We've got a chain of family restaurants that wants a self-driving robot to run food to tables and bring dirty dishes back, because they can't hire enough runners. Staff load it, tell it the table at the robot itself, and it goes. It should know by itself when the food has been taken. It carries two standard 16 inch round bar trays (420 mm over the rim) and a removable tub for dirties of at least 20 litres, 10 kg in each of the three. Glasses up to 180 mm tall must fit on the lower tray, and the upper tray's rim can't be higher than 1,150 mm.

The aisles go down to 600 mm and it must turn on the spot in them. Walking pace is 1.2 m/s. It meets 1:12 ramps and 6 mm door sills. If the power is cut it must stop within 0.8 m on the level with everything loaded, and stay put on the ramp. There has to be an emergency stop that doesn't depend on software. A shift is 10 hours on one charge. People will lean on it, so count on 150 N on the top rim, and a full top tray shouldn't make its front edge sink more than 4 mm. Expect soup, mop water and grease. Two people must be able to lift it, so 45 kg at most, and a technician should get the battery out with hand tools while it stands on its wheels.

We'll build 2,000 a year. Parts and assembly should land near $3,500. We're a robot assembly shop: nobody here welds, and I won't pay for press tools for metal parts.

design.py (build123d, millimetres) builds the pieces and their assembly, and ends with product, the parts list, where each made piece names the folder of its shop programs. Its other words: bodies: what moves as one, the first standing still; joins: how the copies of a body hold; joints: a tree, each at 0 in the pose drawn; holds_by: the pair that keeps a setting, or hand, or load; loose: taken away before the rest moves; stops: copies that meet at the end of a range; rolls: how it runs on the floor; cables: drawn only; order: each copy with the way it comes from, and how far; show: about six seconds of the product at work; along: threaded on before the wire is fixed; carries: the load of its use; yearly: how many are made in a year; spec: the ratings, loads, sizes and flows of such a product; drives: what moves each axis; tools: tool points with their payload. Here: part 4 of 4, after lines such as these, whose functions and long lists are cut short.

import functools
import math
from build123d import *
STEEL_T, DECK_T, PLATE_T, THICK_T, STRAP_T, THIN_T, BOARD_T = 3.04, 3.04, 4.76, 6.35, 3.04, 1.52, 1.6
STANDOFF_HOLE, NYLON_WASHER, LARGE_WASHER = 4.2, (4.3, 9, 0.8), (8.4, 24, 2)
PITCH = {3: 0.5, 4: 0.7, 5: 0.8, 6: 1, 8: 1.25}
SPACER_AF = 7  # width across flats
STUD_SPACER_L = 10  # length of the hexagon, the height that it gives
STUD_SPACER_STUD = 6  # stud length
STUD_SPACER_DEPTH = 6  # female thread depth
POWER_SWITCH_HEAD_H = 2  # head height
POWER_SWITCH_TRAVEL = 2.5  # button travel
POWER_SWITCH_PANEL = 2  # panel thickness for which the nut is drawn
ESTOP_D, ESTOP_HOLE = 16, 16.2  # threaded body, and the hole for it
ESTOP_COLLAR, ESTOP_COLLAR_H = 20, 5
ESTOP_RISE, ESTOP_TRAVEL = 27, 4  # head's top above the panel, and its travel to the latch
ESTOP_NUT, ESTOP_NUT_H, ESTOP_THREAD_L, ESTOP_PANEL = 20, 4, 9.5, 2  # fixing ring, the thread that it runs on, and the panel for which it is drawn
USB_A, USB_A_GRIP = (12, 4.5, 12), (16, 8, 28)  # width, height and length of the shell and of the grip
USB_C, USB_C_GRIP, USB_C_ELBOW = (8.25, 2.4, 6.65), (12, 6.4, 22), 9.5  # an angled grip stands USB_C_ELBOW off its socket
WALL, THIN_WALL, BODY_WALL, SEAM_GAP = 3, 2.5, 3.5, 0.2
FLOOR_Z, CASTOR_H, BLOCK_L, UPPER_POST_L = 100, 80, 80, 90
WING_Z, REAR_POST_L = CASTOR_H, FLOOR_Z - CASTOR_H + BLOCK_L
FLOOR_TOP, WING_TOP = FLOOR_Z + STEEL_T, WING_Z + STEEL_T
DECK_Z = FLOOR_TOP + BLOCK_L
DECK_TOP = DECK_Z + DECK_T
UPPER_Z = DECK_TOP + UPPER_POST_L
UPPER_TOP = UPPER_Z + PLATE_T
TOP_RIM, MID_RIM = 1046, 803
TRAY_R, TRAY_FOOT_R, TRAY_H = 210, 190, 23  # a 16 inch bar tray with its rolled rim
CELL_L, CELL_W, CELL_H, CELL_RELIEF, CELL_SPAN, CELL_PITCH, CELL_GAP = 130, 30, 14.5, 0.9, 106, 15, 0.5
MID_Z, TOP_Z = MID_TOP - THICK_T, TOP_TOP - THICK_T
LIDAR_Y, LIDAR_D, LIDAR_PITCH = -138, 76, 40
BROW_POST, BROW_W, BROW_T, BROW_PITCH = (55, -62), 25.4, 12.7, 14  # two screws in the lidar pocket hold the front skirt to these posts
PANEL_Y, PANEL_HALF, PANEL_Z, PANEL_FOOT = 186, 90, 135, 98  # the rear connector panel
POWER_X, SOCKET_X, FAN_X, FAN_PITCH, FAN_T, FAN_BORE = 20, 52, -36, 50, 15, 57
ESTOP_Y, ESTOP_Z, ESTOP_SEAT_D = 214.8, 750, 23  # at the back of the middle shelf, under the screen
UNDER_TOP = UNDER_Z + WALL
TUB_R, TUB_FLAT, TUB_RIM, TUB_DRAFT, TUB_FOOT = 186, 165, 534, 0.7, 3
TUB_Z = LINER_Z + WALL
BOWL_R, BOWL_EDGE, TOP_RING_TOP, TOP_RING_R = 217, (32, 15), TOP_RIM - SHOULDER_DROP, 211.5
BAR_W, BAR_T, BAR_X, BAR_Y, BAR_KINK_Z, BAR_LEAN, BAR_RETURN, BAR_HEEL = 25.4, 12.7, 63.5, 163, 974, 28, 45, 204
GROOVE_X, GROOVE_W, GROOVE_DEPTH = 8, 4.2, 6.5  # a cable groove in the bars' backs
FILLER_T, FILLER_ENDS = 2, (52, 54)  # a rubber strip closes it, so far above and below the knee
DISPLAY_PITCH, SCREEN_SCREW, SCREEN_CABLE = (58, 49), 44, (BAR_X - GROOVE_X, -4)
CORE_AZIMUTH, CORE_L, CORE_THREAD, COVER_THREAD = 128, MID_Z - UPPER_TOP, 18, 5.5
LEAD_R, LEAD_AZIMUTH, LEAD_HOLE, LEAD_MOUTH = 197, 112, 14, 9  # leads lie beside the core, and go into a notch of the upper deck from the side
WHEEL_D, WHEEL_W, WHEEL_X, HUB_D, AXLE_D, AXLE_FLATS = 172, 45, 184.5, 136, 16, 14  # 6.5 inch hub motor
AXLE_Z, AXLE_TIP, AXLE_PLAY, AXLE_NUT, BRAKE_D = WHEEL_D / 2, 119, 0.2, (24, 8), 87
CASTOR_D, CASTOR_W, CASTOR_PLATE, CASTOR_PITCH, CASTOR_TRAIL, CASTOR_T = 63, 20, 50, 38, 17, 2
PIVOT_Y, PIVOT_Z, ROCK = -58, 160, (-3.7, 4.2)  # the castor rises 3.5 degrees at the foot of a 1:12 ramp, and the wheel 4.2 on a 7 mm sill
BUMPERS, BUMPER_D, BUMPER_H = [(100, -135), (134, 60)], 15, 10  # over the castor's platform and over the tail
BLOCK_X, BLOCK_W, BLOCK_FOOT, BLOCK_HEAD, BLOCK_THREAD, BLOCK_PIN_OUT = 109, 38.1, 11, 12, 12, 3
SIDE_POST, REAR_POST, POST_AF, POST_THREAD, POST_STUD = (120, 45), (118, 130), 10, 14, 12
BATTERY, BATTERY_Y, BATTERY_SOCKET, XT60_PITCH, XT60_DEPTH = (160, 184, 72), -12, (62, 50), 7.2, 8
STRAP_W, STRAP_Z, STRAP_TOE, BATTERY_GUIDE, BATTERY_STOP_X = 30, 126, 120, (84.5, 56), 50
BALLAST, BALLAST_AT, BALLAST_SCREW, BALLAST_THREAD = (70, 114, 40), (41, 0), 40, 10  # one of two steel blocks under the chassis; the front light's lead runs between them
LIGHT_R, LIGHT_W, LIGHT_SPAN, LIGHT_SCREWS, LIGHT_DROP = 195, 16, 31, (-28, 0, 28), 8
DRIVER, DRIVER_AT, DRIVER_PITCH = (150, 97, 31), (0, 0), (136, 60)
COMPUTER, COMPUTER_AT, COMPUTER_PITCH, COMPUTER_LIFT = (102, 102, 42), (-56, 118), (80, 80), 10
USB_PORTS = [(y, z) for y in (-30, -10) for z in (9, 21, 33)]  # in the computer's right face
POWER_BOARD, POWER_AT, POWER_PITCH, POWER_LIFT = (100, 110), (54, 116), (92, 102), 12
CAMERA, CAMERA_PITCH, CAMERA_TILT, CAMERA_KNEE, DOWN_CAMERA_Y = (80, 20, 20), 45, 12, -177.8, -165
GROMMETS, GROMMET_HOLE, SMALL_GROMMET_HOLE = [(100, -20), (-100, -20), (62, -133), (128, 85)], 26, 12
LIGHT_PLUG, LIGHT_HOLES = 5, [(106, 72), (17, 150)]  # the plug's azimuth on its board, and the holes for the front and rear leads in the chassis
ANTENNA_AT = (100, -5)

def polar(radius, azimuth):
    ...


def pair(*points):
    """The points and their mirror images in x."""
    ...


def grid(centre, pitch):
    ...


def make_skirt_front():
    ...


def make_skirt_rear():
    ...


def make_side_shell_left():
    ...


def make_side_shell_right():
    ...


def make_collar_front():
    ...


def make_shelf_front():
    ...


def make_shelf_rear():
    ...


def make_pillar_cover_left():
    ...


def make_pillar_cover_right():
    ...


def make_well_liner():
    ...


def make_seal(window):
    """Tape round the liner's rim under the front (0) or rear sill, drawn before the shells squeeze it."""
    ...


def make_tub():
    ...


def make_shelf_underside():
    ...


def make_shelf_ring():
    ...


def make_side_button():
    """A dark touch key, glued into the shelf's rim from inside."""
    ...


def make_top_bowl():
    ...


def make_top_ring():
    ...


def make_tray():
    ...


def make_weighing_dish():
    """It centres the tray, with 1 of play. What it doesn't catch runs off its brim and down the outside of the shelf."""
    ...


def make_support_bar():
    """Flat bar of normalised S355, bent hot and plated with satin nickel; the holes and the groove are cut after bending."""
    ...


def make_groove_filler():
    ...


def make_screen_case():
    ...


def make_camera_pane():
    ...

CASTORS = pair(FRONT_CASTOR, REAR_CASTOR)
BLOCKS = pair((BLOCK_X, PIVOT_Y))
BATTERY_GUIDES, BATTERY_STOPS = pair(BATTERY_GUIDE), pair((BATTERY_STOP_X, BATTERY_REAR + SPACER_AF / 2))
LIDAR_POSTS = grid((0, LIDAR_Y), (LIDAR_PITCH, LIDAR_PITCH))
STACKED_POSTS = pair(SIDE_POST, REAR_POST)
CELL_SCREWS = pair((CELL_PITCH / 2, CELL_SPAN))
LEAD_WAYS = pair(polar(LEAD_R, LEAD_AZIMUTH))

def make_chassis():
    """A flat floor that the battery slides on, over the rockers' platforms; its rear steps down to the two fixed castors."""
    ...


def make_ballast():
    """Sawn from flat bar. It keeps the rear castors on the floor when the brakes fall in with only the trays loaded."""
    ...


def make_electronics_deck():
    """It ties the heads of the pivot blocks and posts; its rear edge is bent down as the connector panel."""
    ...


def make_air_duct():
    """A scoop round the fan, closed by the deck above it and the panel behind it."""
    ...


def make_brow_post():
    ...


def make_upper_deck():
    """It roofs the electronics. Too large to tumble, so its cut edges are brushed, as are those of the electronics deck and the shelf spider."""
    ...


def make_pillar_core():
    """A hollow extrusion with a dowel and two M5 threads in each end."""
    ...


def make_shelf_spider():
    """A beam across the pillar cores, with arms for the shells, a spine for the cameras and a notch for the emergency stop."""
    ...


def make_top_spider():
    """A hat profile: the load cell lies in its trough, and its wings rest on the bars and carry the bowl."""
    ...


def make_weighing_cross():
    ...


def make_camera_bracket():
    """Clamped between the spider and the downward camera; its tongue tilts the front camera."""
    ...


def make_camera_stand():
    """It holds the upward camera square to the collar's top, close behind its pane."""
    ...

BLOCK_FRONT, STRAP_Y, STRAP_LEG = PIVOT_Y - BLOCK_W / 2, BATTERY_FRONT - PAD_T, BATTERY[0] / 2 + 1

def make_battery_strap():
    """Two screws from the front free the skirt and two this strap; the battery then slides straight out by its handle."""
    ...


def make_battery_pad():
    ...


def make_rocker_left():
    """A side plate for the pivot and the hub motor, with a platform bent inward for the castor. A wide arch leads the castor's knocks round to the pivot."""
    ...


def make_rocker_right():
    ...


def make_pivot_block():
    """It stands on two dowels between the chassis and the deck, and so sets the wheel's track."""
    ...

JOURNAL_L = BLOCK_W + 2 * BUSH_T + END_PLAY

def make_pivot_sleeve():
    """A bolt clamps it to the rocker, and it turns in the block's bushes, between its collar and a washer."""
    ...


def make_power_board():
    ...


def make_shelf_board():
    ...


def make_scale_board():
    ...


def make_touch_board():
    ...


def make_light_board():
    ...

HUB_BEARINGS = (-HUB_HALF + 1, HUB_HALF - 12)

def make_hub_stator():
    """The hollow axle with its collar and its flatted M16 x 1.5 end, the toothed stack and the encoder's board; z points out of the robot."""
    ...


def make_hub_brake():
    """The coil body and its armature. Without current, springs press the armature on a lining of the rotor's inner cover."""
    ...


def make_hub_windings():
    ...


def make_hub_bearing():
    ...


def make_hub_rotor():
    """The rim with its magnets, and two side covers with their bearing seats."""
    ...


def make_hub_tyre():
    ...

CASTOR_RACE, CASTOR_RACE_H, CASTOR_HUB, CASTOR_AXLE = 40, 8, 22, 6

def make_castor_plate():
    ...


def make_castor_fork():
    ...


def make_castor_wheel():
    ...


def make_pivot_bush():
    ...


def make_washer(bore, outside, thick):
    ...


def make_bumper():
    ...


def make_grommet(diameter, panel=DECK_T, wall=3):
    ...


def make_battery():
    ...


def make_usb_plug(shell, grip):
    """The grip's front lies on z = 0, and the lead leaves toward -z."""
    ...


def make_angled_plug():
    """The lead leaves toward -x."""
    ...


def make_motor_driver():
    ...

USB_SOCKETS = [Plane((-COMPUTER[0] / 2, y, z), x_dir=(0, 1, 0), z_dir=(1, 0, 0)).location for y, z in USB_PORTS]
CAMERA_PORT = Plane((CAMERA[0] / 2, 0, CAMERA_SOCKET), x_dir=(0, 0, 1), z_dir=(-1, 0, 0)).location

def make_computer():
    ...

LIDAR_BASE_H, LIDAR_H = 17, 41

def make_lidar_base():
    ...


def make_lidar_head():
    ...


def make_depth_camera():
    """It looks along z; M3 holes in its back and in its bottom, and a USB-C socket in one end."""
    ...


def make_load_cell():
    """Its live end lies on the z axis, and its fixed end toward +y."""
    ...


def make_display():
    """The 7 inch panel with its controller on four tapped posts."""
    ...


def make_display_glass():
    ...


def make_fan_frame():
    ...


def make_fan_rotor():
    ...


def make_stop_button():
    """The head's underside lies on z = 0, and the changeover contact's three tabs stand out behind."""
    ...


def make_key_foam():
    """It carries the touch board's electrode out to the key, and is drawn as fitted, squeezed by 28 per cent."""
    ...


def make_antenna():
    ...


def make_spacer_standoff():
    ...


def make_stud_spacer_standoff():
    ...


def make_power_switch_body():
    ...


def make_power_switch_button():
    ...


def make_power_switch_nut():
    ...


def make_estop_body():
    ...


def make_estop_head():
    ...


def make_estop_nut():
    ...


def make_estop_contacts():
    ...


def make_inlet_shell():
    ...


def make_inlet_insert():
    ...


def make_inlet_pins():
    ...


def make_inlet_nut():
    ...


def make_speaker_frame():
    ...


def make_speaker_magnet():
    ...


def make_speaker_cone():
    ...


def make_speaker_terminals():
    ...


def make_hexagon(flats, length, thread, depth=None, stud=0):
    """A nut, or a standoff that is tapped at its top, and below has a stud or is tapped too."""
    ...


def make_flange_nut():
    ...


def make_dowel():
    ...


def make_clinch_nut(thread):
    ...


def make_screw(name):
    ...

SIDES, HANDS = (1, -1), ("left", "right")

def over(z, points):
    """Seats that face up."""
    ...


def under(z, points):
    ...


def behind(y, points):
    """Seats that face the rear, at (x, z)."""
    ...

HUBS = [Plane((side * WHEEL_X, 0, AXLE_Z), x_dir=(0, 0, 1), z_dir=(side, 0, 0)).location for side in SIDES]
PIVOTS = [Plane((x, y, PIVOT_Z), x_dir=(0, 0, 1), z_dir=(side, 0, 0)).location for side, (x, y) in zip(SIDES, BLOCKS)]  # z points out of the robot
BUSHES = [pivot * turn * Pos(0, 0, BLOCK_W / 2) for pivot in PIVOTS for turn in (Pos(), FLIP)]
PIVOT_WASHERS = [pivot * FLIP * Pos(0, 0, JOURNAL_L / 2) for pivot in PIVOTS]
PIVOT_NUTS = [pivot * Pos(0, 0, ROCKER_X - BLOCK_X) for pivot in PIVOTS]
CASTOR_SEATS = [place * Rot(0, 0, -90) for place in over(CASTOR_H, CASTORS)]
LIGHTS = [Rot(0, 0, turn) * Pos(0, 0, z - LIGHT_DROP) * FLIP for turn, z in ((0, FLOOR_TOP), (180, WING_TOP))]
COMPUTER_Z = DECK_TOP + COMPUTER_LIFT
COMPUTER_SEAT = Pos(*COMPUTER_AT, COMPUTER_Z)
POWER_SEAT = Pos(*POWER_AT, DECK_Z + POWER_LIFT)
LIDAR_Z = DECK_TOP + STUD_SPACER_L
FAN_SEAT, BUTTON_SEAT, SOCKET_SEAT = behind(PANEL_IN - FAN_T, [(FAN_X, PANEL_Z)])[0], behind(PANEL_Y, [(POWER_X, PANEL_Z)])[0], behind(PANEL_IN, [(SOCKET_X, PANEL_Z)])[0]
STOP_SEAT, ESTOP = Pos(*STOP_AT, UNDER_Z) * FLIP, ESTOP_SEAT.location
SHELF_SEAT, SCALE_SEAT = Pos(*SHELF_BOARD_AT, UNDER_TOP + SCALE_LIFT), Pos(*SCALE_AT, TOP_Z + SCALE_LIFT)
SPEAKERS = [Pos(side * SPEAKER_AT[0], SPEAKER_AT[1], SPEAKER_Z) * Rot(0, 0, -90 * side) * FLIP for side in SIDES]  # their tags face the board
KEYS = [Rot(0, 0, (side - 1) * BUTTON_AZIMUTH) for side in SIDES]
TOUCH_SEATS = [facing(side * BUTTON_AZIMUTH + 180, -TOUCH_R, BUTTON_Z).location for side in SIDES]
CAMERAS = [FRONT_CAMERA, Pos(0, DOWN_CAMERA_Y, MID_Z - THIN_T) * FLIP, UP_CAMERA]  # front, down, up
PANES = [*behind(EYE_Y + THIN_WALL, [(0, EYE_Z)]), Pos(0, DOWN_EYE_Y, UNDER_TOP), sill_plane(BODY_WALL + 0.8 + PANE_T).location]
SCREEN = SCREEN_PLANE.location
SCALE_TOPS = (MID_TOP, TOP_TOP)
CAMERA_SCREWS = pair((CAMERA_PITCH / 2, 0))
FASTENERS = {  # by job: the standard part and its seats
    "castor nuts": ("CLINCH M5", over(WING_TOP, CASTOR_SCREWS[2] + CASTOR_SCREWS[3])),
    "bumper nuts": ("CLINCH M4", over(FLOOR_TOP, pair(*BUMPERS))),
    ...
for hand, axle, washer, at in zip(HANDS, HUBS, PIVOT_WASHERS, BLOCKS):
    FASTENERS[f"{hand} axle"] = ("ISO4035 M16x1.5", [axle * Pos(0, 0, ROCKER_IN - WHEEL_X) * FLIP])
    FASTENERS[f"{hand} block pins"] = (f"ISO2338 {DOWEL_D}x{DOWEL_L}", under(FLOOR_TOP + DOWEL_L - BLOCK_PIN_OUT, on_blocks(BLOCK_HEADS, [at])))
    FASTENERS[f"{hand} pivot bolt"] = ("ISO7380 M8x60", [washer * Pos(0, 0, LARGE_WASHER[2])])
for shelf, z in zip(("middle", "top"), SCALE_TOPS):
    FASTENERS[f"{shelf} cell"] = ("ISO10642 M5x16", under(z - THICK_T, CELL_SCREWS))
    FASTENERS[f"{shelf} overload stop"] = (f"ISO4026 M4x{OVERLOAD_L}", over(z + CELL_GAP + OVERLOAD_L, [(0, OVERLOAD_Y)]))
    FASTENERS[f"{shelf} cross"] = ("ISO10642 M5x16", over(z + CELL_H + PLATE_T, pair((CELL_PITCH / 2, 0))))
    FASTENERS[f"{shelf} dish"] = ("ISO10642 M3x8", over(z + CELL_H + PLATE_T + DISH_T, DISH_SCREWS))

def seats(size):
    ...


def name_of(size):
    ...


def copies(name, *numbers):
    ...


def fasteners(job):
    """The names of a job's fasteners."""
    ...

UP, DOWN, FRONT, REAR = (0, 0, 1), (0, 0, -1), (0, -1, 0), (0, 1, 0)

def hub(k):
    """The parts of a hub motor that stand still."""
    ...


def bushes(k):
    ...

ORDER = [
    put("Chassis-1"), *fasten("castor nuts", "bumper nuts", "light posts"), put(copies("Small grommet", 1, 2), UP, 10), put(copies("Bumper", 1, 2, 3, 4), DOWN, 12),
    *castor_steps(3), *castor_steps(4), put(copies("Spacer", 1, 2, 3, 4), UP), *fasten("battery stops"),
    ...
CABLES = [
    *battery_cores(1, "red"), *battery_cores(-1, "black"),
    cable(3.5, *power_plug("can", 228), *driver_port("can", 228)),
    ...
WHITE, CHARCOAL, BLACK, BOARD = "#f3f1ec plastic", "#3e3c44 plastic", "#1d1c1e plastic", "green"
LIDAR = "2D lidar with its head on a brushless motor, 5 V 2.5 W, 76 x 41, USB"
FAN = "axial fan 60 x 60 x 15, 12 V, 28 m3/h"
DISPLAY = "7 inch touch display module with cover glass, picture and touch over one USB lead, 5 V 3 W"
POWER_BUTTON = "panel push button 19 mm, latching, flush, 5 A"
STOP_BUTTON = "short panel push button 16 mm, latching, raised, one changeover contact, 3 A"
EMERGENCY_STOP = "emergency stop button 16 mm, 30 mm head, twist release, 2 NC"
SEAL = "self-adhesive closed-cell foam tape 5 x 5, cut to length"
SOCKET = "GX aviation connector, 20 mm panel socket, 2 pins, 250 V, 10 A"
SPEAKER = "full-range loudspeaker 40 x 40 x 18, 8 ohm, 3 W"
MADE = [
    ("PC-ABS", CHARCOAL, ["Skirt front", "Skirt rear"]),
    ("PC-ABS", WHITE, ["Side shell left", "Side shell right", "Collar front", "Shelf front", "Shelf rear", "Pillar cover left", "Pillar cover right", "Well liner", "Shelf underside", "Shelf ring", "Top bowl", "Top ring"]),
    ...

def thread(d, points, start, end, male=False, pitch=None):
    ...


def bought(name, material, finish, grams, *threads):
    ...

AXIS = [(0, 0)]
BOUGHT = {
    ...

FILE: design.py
    **{name: bought(f"steel spacer M6 x {length}, tapped 14 deep at both ends, hexagon 10", "zinc steel", "zinc steel", grams, thread(6, AXIS, 0, POST_THREAD), thread(6, AXIS, length, length - POST_THREAD))
       for name, length, grams in (("Side post", BLOCK_L, 48), ("Rear post", REAR_POST_L, 62))},
    "Stacking post": bought(f"steel spacer M6 x {UPPER_POST_L} with a stud of 12, hexagon 10", "zinc steel", "zinc steel", 61, thread(6, AXIS, 0, -POST_STUD, True),
                            thread(6, AXIS, UPPER_POST_L, UPPER_POST_L - POST_THREAD)),
    "Computer post": bought(f"brass spacer M4 x {COMPUTER_LIFT} with a stud of 8, hexagon {SPACER_AF}", "brass", "brass", 3.7, thread(4, AXIS, 0, -8, True), thread(4, AXIS, COMPUTER_LIFT, COMPUTER_LIFT - 6)),
    "Lidar post": bought("male-female hexagon standoff M3 x 10 + 6, 5.5 across flats, brass", "brass", "brass", 2.23, thread(3, AXIS, -0.75, -STUD_SPACER_STUD, True),
                         thread(3, AXIS, STUD_SPACER_L, STUD_SPACER_L - STUD_SPACER_DEPTH)),
    "Grommet": bought("rubber grommet for a 26 mm hole, 26 x 20, 3 mm panel", "rubber", "black rubber", 2.5),
    "Small grommet": bought("rubber grommet for a 12 mm hole, 12 x 6, 3 mm panel", "rubber", "black rubber", 1),
    "Slit grommet": bought("slit rubber grommet for a 14 mm hole, 14 x 10, 4.8 mm panel", "rubber", "black rubber", 1),
    "Groove filler": bought(f"EPDM rubber strip {GROOVE_W} x {FILLER_T}, cut to length", "rubber EPDM", "grey rubber", 1.1),
    "Front seal": bought(SEAL, "foam", "black foam", 2),
    "Rear seal": bought(SEAL, "foam", "black foam", 0.8),
    "USB-A plug": bought("type A end of a ready-made USB 3 lead", "PVC", BLACK, 6),
    "USB-C plug": bought("type C end of a ready-made USB 3 lead", "PVC", BLACK, 3),
    "Angled plug": bought("angled type C end of a ready-made USB 3 lead", "PVC", BLACK, 3),
    "Battery": bought("lithium-ion battery pack 7S 25.4 V 35 Ah, 40 A, with protection board and thermistor", "ABS", "#24509a plastic", 6250),
    "Motor driver": bought("two-channel hub servo driver 24 V, 15 A rated and 30 A peak a channel, CAN, 24 V enable input", "aluminium", "black paint", 430, thread(4, grid((0, 0), DRIVER_PITCH), 0, 8)),
    "Computer": bought("embedded computer 12 V 25 W with fan, SSD, Wi-Fi and USB 3", "aluminium", "dark grey paint", 520, thread(4, grid((0, 0), COMPUTER_PITCH), 0, 10)),
    "Lidar base": bought(LIDAR, "PC", BLACK, 120, thread(3, grid((0, 0), (LIDAR_PITCH, LIDAR_PITCH)), 0, 7)),
    "Lidar head": bought(LIDAR, "PC", BLACK, 70),
    "Depth camera": bought("stereo depth camera 80 x 20 x 20, USB 3, 5 V 2 W", "aluminium", "black paint", 55, thread(3, CAMERA_SCREWS, 0, 6),
                           [{"male": False, "d": 3, "pitch": PITCH[3], "from": [x, -CAMERA[1] / 2, CAMERA[2] / 2], "to": [x, 6 - CAMERA[1] / 2, CAMERA[2] / 2]} for x, _ in CAMERA_SCREWS]),
    "Load cell": bought("low-profile single-point load cell 30 kg, 2 mV/V", "aluminium", "aluminium", 125, thread(5, CELL_SCREWS, 0, CELL_H - CELL_RELIEF), thread(5, pair((CELL_PITCH / 2, 0)), CELL_H, CELL_RELIEF)),
    "Display": bought(DISPLAY, "steel", "steel", 190, thread(3, grid((0, 0), DISPLAY_PITCH), THIN_WALL, THIN_WALL + 7)),
    "Display glass": bought(DISPLAY, "glass", "#0b0b0e plastic", 95),
    "Fan frame": bought(FAN, "PBT-GF30", BLACK, 24.4),
    "Fan rotor": bought(FAN, "PBT-GF30", BLACK, 16.8),
    "Speaker frame": bought(SPEAKER, "zinc steel", "zinc steel", 27),
    "Speaker magnet": bought(SPEAKER, "hard ferrite", "black ferrite", 16),
    "Speaker cone": {**bought(SPEAKER, "paper", "black paper", 0.8), "flexible": True},
    "Speaker tags": bought(SPEAKER, "tinned brass on fibre board", "tin", 0.38),
    "Key foam": bought("conductive foam pad 40 x 10 x 15, self-adhesive", "foam", "grey foam", 0.5),
    "Antenna": bought("self-adhesive Wi-Fi antenna 2.4 and 5 GHz, 50 x 16", "FR4", BLACK, 1),
    "Power button body": bought(POWER_BUTTON, "stainless steel 304", "stainless steel", 21.6, thread(19, AXIS, 0, -16, True, 1)),
    "Power button": bought(POWER_BUTTON, "stainless steel 304", "stainless steel", 3.6),
    "Power button nut": bought(POWER_BUTTON, "nickel brass", "nickel", 4.2, thread(19, AXIS, -2, -5, False, 1)),
    "Stop button": bought(STOP_BUTTON, "aluminium", "black paint", 10, thread(16, AXIS, 0, -12, True, 1)),
    "Stop button nut": bought(STOP_BUTTON, "brass", "nickel", 2.5, thread(16, AXIS, 0, 3, False, 1)),
    "Emergency stop body": bought(EMERGENCY_STOP, "pa6", "black plastic", 5, thread(ESTOP_D, AXIS, -ESTOP_THREAD_L, -0.5, True, 1)),
    "Emergency stop head": bought(EMERGENCY_STOP, "pa6", "red plastic", 6),
    "Emergency stop nut": bought(EMERGENCY_STOP, "pa6", "grey plastic", 1.5, thread(ESTOP_D, AXIS, -ESTOP_PANEL - ESTOP_NUT_H, -ESTOP_PANEL, False, 1)),
    "Emergency stop contacts": bought(EMERGENCY_STOP, "pa6", "grey plastic", 5),
    "Charging socket shell": bought(SOCKET, "zinc alloy, nickel plated", "nickel", 14.9, thread(20, AXIS, 0, 13, True, 1)),
    "Charging socket insert": bought(SOCKET, "phenolic", "black plastic", 2.4),
    "Charging socket pins": bought(SOCKET, "brass, silver plated", "brass", 1.54),
    "Charging socket nut": bought(SOCKET, "brass, nickel plated", "nickel", 2.4, thread(20, AXIS, 2, 4, False, 1)),
}

if __name__ == "__main__":
    assembly = Compound(children=[
        make_chassis(),  # Chassis-1
        *[place * make_ballast() for place in over(FLOOR_Z, pair(BALLAST_AT))],  # Ballast
        make_electronics_deck(),  # Electronics deck-1
        make_upper_deck(),  # Upper deck-1
        *[Pos(0, 0, UPPER_TOP) * Rot(0, 0, side * CORE_AZIMUTH + 180) * make_pillar_core() for side in SIDES],  # Pillar core
        make_shelf_spider(),  # Shelf spider-1
        *[Pos(side * BAR_X, 0, 0) * make_support_bar() for side in SIDES],  # Support bar
        *[Pos(side * BAR_X, 0, 0) * make_groove_filler() for side in SIDES],  # Groove filler
        Pos(0, 0, TOP_Z) * make_top_spider(),  # Top spider-1
        make_skirt_front(),  # Skirt front-1
        make_skirt_rear(),  # Skirt rear-1
        make_side_shell_left(),  # Side shell left-1
        make_side_shell_right(),  # Side shell right-1
        make_collar_front(),  # Collar front-1
        make_shelf_front(),  # Shelf front-1
        make_shelf_rear(),  # Shelf rear-1
        Pos() * make_pillar_cover_left(),  # Pillar cover left-1
        make_pillar_cover_right(),  # Pillar cover right-1
        make_well_liner(),  # Well liner-1
        make_seal(0),  # Front seal-1
        make_seal(1),  # Rear seal-1
        make_tub(),  # Tub-1
        make_shelf_underside(),  # Shelf underside-1
        make_shelf_ring(),  # Shelf ring-1
        *[place * make_side_button() for place in KEYS],  # Side button
        *[place * make_key_foam() for place in KEYS],  # Key foam
        make_top_bowl(),  # Top bowl-1
        make_top_ring(),  # Top ring-1
        *[Pos(0, 0, z) * make_load_cell() for z in SCALE_TOPS],  # Load cell
        *[Pos(0, 0, z + CELL_H) * make_weighing_cross() for z in SCALE_TOPS],  # Weighing cross
        *[Pos(0, 0, z + CELL_H + PLATE_T) * make_weighing_dish() for z in SCALE_TOPS],  # Weighing dish
        *[Pos(0, 0, z - TRAY_H) * make_tray() for z in (MID_RIM, TOP_RIM)],  # Tray
        SCREEN * make_screen_case(),  # Screen case-1
        SCREEN * make_display(),  # Display-1
        SCREEN * make_display_glass(),  # Display glass-1
        make_camera_bracket(),  # Camera bracket-1
        make_camera_stand(),  # Camera stand-1
        *[place * make_depth_camera() for place in CAMERAS],  # Depth camera
        *[place * make_camera_pane() for place in PANES],  # Camera pane
        *[CAMERAS[k] * CAMERA_PORT * make_angled_plug() for k in (0, 2)],  # Angled plug
        CAMERAS[1] * CAMERA_PORT * make_usb_plug(USB_C, USB_C_GRIP),  # USB-C plug-1
        Pos() * make_rocker_left(),  # Rocker left-1
        make_rocker_right(),  # Rocker right-1
        *[place * make_pivot_block() for place in over(FLOOR_TOP, BLOCKS)],  # Pivot block
        *[place * make_pivot_bush() for place in BUSHES],  # Pivot bush
        *[place * Pos(0, 0, -JOURNAL_L / 2) * make_pivot_sleeve() for place in PIVOTS],  # Pivot sleeve
        *[place * make_washer(*LARGE_WASHER) for place in PIVOT_WASHERS],  # Large washer
        *[place * make_flange_nut() for place in PIVOT_NUTS],  # Flange nut
        *[place * make_bumper() for place in over(FLOOR_Z, pair(*BUMPERS))],  # Bumper
        *[place * make_hub_stator() for place in HUBS],  # Hub stator
        *[place * make_hub_brake() for place in HUBS],  # Hub brake
        *[place * make_hub_windings() for place in HUBS],  # Hub windings
        *[place * Pos(0, 0, z) * make_hub_bearing() for place in HUBS for z in HUB_BEARINGS],  # Hub bearing
        *[place * make_hub_rotor() for place in HUBS],  # Hub rotor
        *[place * make_hub_tyre() for place in HUBS],  # Hub tyre
        *[place * make_castor_plate() for place in CASTOR_SEATS],  # Castor plate
        *[place * make_castor_fork() for place in CASTOR_SEATS],  # Castor fork
        *[place * make_castor_wheel() for place in CASTOR_SEATS],  # Castor wheel
        *[place * make_hexagon(POST_AF, BLOCK_L, 6, POST_THREAD) for place in over(FLOOR_TOP, pair(SIDE_POST))],  # Side post
        *[place * make_hexagon(POST_AF, REAR_POST_L, 6, POST_THREAD) for place in over(WING_TOP, pair(REAR_POST))],  # Rear post
        *[place * make_hexagon(POST_AF, UPPER_POST_L, 6, POST_THREAD, POST_STUD) for place in over(DECK_TOP, STACKED_POSTS)],  # Stacking post
        *[place * make_brow_post() for place in over(DECK_TOP, pair(BROW_POST))],  # Brow post
        Pos(0, BATTERY_Y, FLOOR_TOP) * make_battery(),  # Battery-1
        make_battery_strap(),  # Battery strap-1
        behind(STRAP_Y, [(0, STRAP_Z)])[0] * make_battery_pad(),  # Battery pad-1
        *[place * Rot(0, 0, turn) * make_spacer_standoff() for turn, points in ((0, BATTERY_GUIDES), (30, BATTERY_STOPS)) for place in over(FLOOR_TOP, points)],  # Spacer
        Pos(*DRIVER_AT, DECK_TOP) * make_motor_driver(),  # Motor driver-1
        COMPUTER_SEAT * make_computer(),  # Computer-1
        *[place * make_hexagon(SPACER_AF, COMPUTER_LIFT, 4, 6, 8) for place in under(COMPUTER_Z, grid(COMPUTER_AT, COMPUTER_PITCH))],  # Computer post
        *[COMPUTER_SEAT * socket * make_usb_plug(USB_A, USB_A_GRIP) for socket in USB_SOCKETS],  # USB-A plug
        Pos(0, LIDAR_Y, LIDAR_Z) * make_lidar_base(),  # Lidar base-1
        Pos(0, LIDAR_Y, LIDAR_Z) * make_lidar_head(),  # Lidar head-1
        *[place * make_stud_spacer_standoff() for place in under(LIDAR_Z, LIDAR_POSTS)],  # Lidar post
        *[place * make_grommet(GROMMET_HOLE) for place in over(DECK_Z, GROMMETS)],  # Grommet
        *[place * make_grommet(SMALL_GROMMET_HOLE) for place in (Pos(*LIGHT_HOLES[0], FLOOR_Z), Pos(*LIGHT_HOLES[1], WING_Z))],  # Small grommet
        *[place * make_grommet(LEAD_HOLE, PLATE_T, 2) for place in over(UPPER_Z, LEAD_WAYS)],  # Slit grommet
        make_air_duct(),  # Air duct-1
        FAN_SEAT * make_fan_frame(),  # Fan frame-1
        FAN_SEAT * make_fan_rotor(),  # Fan rotor-1
        BUTTON_SEAT * make_power_switch_body(),  # Power button body-1
        BUTTON_SEAT * make_power_switch_button(),  # Power button-1
        BUTTON_SEAT * Pos(0, 0, POWER_SWITCH_PANEL - DECK_T) * make_power_switch_nut(),  # Power button nut-1
        SOCKET_SEAT * make_inlet_shell(),  # Charging socket shell-1
        SOCKET_SEAT * make_inlet_insert(),  # Charging socket insert-1
        SOCKET_SEAT * make_inlet_pins(),  # Charging socket pins-1
        SOCKET_SEAT * Pos(0, 0, DECK_T - 2) * make_inlet_nut(),  # Charging socket nut-1
        STOP_SEAT * make_stop_button(),  # Stop button-1
        STOP_SEAT * Pos(0, 0, -WALL - 3) * make_hexagon(19, 3, 16),  # Stop button nut-1
        ESTOP * make_estop_body(),  # Emergency stop body-1
        ESTOP * make_estop_head(),  # Emergency stop head-1
        ESTOP * Pos(0, 0, ESTOP_PANEL - WALL) * make_estop_nut(),  # Emergency stop nut-1
        ESTOP * make_estop_contacts(),  # Emergency stop contacts-1
        *[place * make_speaker_frame() for place in SPEAKERS],  # Speaker frame
        *[place * make_speaker_magnet() for place in SPEAKERS],  # Speaker magnet
        *[place * make_speaker_cone() for place in SPEAKERS],  # Speaker cone
        *[place * make_speaker_terminals() for place in SPEAKERS],  # Speaker tags
        *[place * make_antenna() for place in over(UNDER_TOP, pair(ANTENNA_AT))],  # Antenna
        POWER_SEAT * make_power_board(),  # Power board-1
        SHELF_SEAT * make_shelf_board(),  # Shelf board-1
        SCALE_SEAT * make_scale_board(),  # Scale board-1
        *[place * make_touch_board() for place in TOUCH_SEATS],  # Touch board
        *[place * make_light_board() for place in LIGHTS],  # Light board
        *[place * make_clinch_nut(4) for place in seats("CLINCH M4")],  # Clinch nut M4
        *[place * make_clinch_nut(5) for place in seats("CLINCH M5")],  # Clinch nut M5
        *[place * make_clinch_nut(6) for place in seats("CLINCH M6")],  # Clinch nut M6
        *[place * make_washer(3, STANDOFF_HOLE, POWER_LIFT) for place in seats("STANDOFF M3x12")],  # Clinch standoff M3x12
        *[place * make_washer(3, STANDOFF_HOLE, LIGHT_DROP) for place in seats("STANDOFF M3x8")],  # Clinch standoff M3x8
        *[place * make_washer(*NYLON_WASHER) for place in seats("NYLON M4")],  # Nylon washer M4
        *[place * make_dowel() for place in seats("ISO2338 5x16")],  # Dowel 5x16
        *[place * make_hexagon(*AXLE_NUT, AXLE_D) for place in seats("ISO4035 M16x1.5")],  # Thin nut M16x1.5
        *[place * make_screw("ISO7380 M3x6") for place in seats("ISO7380 M3x6")],  # Button screw M3x6
        *[place * make_screw("ISO7380 M3x8") for place in seats("ISO7380 M3x8")],  # Button screw M3x8
        *[place * make_screw("ISO7380 M3x12") for place in seats("ISO7380 M3x12")],  # Button screw M3x12
        *[place * make_screw("ISO7380 M4x8") for place in seats("ISO7380 M4x8")],  # Button screw M4x8
        *[place * make_screw("ISO7380 M4x10") for place in seats("ISO7380 M4x10")],  # Button screw M4x10
        *[place * make_screw("ISO7380 M4x12") for place in seats("ISO7380 M4x12")],  # Button screw M4x12
        *[place * make_screw("ISO7380 M4x20") for place in seats("ISO7380 M4x20")],  # Button screw M4x20
        *[place * make_screw("ISO7380 M5x8") for place in seats("ISO7380 M5x8")],  # Button screw M5x8
        *[place * make_screw("ISO7380 M5x12") for place in seats("ISO7380 M5x12")],  # Button screw M5x12
        *[place * make_screw("ISO7380 M5x20") for place in seats("ISO7380 M5x20")],  # Button screw M5x20
        *[place * make_screw("ISO7380 M6x12") for place in seats("ISO7380 M6x12")],  # Button screw M6x12
        *[place * make_screw("ISO7380 M6x16") for place in seats("ISO7380 M6x16")],  # Button screw M6x16
        *[place * make_screw("ISO7380 M6x25") for place in seats("ISO7380 M6x25")],  # Button screw M6x25
        *[place * make_screw("ISO7380 M8x60") for place in seats("ISO7380 M8x60")],  # Button screw M8x60
        *[place * make_screw("ISO10642 M3x8") for place in seats("ISO10642 M3x8")],  # Countersunk screw M3x8
        *[place * make_screw("ISO10642 M4x12") for place in seats("ISO10642 M4x12")],  # Countersunk screw M4x12
        *[place * make_screw("ISO10642 M5x16") for place in seats("ISO10642 M5x16")],  # Countersunk screw M5x16
        *[place * make_screw("ISO4026 M4x18") for place in seats("ISO4026 M4x18")],  # Set screw M4x18
        *[place * make_screw("TAPPING 2.9x8") for place in seats("TAPPING 2.9x8")],  # Tapping screw 2.9x8
        *[place * make_screw("TAPPING 3.5x13") for place in seats("TAPPING 3.5x13")],  # Tapping screw 3.5x13
        *[place * make_screw("TAPPING 3.5x16") for place in seats("TAPPING 3.5x16")],  # Tapping screw 3.5x16
        *[place * make_screw("TAPPING 4.2x16") for place in seats("TAPPING 4.2x16")],  # Tapping screw 4.2x16
    ])

WHEELS = [("left", 1, 1), ("right", 2, -1)]
PRESSED = {"castor nuts": "Chassis-1", "bumper nuts": "Chassis-1", "light posts": "Chassis-1", "stand nuts": "Camera stand-1", "deck nuts": "Electronics deck-1", "power posts": "Electronics deck-1",
           "bar nuts": "Shelf spider-1", **{f"{hand} {part} pins": f"{name}-{k}" for hand, k, _ in WHEELS for part, name in (("block", "Pivot block"), ("core", "Pillar core"))}}
LOADED = {"Tray-2": TOP_RIM - TRAY_H + THIN_WALL, "Tray-1": MID_RIM - TRAY_H + THIN_WALL, "Tub-1": TUB_Z + TUB_FOOT + WALL}
PAYLOAD_KG = 10

product = {
    "name": "Restaurant serving robot",
    "yearly": 2000,
    "pieces": {
        **{name: {"folder": name.lower().replace(" ", "_"), "material": material, "finish": finish} for material, finish, names in MADE for name in names},
        **BOUGHT,
        **{name_of(size): {"bought": size} for size, _ in FASTENERS.values()},
        **{name_of(FASTENERS[job][0]): {"bought": FASTENERS[job][0], "finish": "zinc steel"} for job in ("display", "bar feet")},  # bright heads
    },
    "bodies": {
        "frame": ["Chassis-1"],
        **{f"{hand} rocker": [f"Rocker {hand}-1", f"Pivot sleeve-{k}", f"Castor plate-{k}", f"Large washer-{k}", f"Flange nut-{k}", *hub(k),
                              *(name for job in (f"{hand} axle", f"{hand} pivot bolt", f"castor {k}") for name in fasteners(job))] for hand, k, _ in WHEELS},
        **{f"{hand} wheel": [f"Hub rotor-{k}", f"Hub tyre-{k}"] for hand, k, _ in WHEELS},
        **{f"castor {part} {k}": [f"Castor {part}-{k}"] for k in range(1, 5) for part in ("fork", "wheel")},
        "lidar head": ["Lidar head-1"],
        "power button": ["Power button-1"],
        "emergency stop": ["Emergency stop head-1"],
        "top tray": ["Tray-2"],
    },
    "joins": [
        *[[name, piece, "press"] for job, piece in PRESSED.items() for name in fasteners(job)],
        *[[bush, f"Pivot block-{k}", "press"] for _, k, _ in WHEELS for bush in bushes(k)],  # sold oversize for an H7 seat, and drawn as pressed
        *[[name, "Electronics deck-1", "snap"] for name in copies("Grommet", 1, 2, 3, 4)],
        *[[name, "Chassis-1", "snap"] for name in copies("Small grommet", 1, 2)],
        *[[name, "Upper deck-1", "snap"] for name in copies("Slit grommet", 1, 2)],
        *[[f"Groove filler-{k}", f"Support bar-{k}", "glue"] for k in (1, 2)],
        *[[f"USB-A plug-{k + 1}", "Computer-1", "press"] for k in range(len(USB_PORTS))],  # a socket's springs grip the plug's shell
        *[[name, f"Depth camera-{k}", "press"] for k, name in enumerate(("Angled plug-1", "USB-C plug-1", "Angled plug-2"), 1)],
        *[[name, "Well liner-1", "glue"] for name in ("Front seal-1", "Rear seal-1")],
        *[[f"Side button-{k}", f"Side shell {hand}-1", "glue"] for hand, k, _ in WHEELS],
        *[[f"Key foam-{k}", f"Side button-{k}", "glue"] for k in (1, 2)],
        *[[f"Camera pane-{k}", shell, "glue"] for k, shell in enumerate(("Shelf front-1", "Shelf underside-1", "Collar front-1"), 1)],
        ["Battery pad-1", "Battery strap-1", "glue"],
        *[[name, "Shelf underside-1", "glue"] for name in copies("Antenna", 1, 2)],
        *[["Charging socket insert-1", f"Charging socket {part}-1", "glue"] for part in ("shell", "pins")],  # it is bought in one, its pins moulded in and its insert staked
        ["Tray-1", "Weighing dish-1", "rests"],
        ["Tub-1", "Well liner-1", "rests"],  # it lifts 100 and comes out at the front
    ],

    "joints": [
        *[{"name": f"{hand} rocker", "type": "hinge", "on": "frame", "moves": f"{hand} rocker", "at": [side * BLOCK_X, PIVOT_Y, PIVOT_Z], "axis": [1, 0, 0], "range": list(ROCK),
           "holds_by": "load"} for hand, _, side in WHEELS],  # the floor under its two wheels sets it
        *[{"name": f"{hand} wheel", "type": "hinge", "on": f"{hand} rocker", "moves": f"{hand} wheel", "at": [side * WHEEL_X, 0, AXLE_Z], "axis": [1, 0, 0]} for hand, _, side in WHEELS],
        *[{"name": f"castor swivel {k}", "type": "hinge", "on": on, "moves": f"castor fork {k}", "at": [*at, CASTOR_H - CASTOR_RACE_H], "axis": UP}
          for k, (at, on) in enumerate(zip(CASTORS, ("left rocker", "right rocker", "frame", "frame")), 1)],
        *[{"name": f"castor wheel {k}", "type": "hinge", "on": f"castor fork {k}", "moves": f"castor wheel {k}", "at": [x, y + CASTOR_TRAIL, CASTOR_D / 2], "axis": [1, 0, 0]} for k, (x, y) in enumerate(CASTORS, 1)],
        {"name": "lidar", "type": "hinge", "on": "frame", "moves": "lidar head", "at": [0, LIDAR_Y, LIDAR_Z + LIDAR_BASE_H + 4], "axis": UP},
        {"name": "power button", "type": "slide", "on": "frame", "moves": "power button", "at": [POWER_X, PANEL_Y + POWER_SWITCH_HEAD_H, PANEL_Z], "axis": FRONT, "range": [0, POWER_SWITCH_TRAVEL]},
        {"name": "emergency stop", "type": "slide", "on": "frame", "moves": "emergency stop", "at": [0, ESTOP_Y + ESTOP_COLLAR_H, ESTOP_Z], "axis": FRONT, "range": [0, ESTOP_TRAVEL]},
        {"name": "top tray", "type": "slide", "on": "frame", "moves": "top tray", "at": [0, 0, TOP_RIM - TRAY_H], "axis": UP, "range": [0, 80], "loose": True},
    ],
    "stops": [{"joint": f"{hand} rocker", "at": angle, "between": [f"Rocker {hand}-1", f"Bumper-{k + 2 * end}"]} for hand, k, _ in WHEELS for end, angle in enumerate(ROCK)],
    "rolls": {"along": FRONT, "wheels": [*[[f"{hand} wheel", f"Hub tyre-{k}"] for hand, k, _ in WHEELS], *[[f"castor wheel {k}", f"Castor wheel-{k}"] for k in range(1, 5)]]},
    "drives": [  # direct drives: the rim is the hub motor's rotor, and the head is the rotor of the lidar's motor
        *[{"joint": f"{hand} wheel", "by": [f"Hub stator-{k}", f"Hub rotor-{k}"], "rated": 7, "peak": 18, "speed": 800, "brake": True} for hand, k, _ in WHEELS],
        {"joint": "lidar", "by": ["Lidar base-1", "Lidar head-1"], "rated": 0.005, "peak": 0.015, "speed": 3600},
    ],
    "tools": [{"on": name, "at": [0, 0, z], "payload_kg": PAYLOAD_KG} for name, z in LOADED.items()],
    "carries": [{"on": [name], "newtons": 10 * PAYLOAD_KG} for name in LOADED],
    # Rails
    #   25.4 V, 20 A, 38 A for seconds: battery -> red and black 4 mm2 cores -> 30 A fuse on the power board.
    #   29.4 V, 8 A: the wall charger, which regulates the charge -> charging socket -> 10 A fuse -> ideal diode -> battery, behind its own protection board.
    #   25.4 V, 38 A peak: drive relay, closed after a precharge -> 4 mm2 cores -> motor driver.
    #   25.4 V, 4 A: 5 A fuse -> power button -> two converters and the brakes.
    #   12 V, 5 A: computer (4 mm lead), whose USB ports give 5 V, 2.3 A to the lidar, three depth cameras and the display.
    #   12 V, 3 A, with a fuse in each branch: relay coils 0.5 A, fan 0.5 A, light boards 0.75 A, shelf harness 1.5 A. 5 V and 3.3 V: regulators on the boards.
    # Stops: both act through their contacts alone, with no store and no software. After a release the controller waits for a start on the screen.
    #   Channel 1, 12 V: first contact of the emergency stop -> coils of the drive and precharge relays.
    #   Channel 2, 25.4 V, 1 A fuse: its second contact -> shelf harness -> stop button -> the driver's enable input and both brake coils.
    # Loads and inputs; on each board, sockets of different jobs differ in kind or in their number of pins
    #   Hub motors with encoders, 7.5 A rated and 19 A peak each: the driver's two channels, a slack 6 mm lead through each hollow axle.
    #   Brakes, 0.25 A each: a grey 3 mm lead beside each motor's, to a low-side switch on the power board, which also sets them at a table.
    #   Motor driver: CAN and enable from the power board, whose controller reports to the computer by USB.
    #   Lidar, up camera: USB across the base. Down camera, display: USB down the right pillar. Front camera: USB down the left one. An antenna lead goes down each.
    #   Emergency stop: a yellow lead of its own down the left pillar. All pillar leads are laid in from the side with their plugs on, before the shells.
    #   Fan, light boards: low-side switches on the power board, 3 mm leads through the rear grommet.
    #   Shelf board: harness up the left pillar (12 V, CAN, stop loop). It reads the middle load cell and both side keys, and drives both speakers.
    #   Top load cell: scale board in the top shelf, with a lead in the left bar's groove to the shelf board. The display's lead lies in the right bar's groove.
    # A cable of several cores is drawn as its sheath, without its crimped plugs and without the ties that hold it to posts and spiders
    "cables": CABLES,
    "order": ORDER,
    "show": [
        {"light": True, "seconds": 0.3},
        {"move": {"roll": 600, "lidar": 1440}, "light": True, "seconds": 2.2},
        {"move": {"top tray": 80}, "light": True, "seconds": 0.7},
        {"move": {"top tray": 0}, "light": True, "seconds": 0.7},
        {"move": {"roll": 0, "lidar": 2880}, "light": True, "seconds": 2.2},
    ],
    "spec": {"size": [None, None, TOP_RIM], "grams": 44000, "volts": 25.4, "watts": 70, "run_hours": 10,
             "loads": [{"on": "Top ring-1", "newtons": 150, "way": DOWN, "at": [*polar(TOP_RING_R - 2, azimuth), TOP_RING_TOP]} for azimuth in (0, 90)]},  # a hand that leans on the top shelf
}
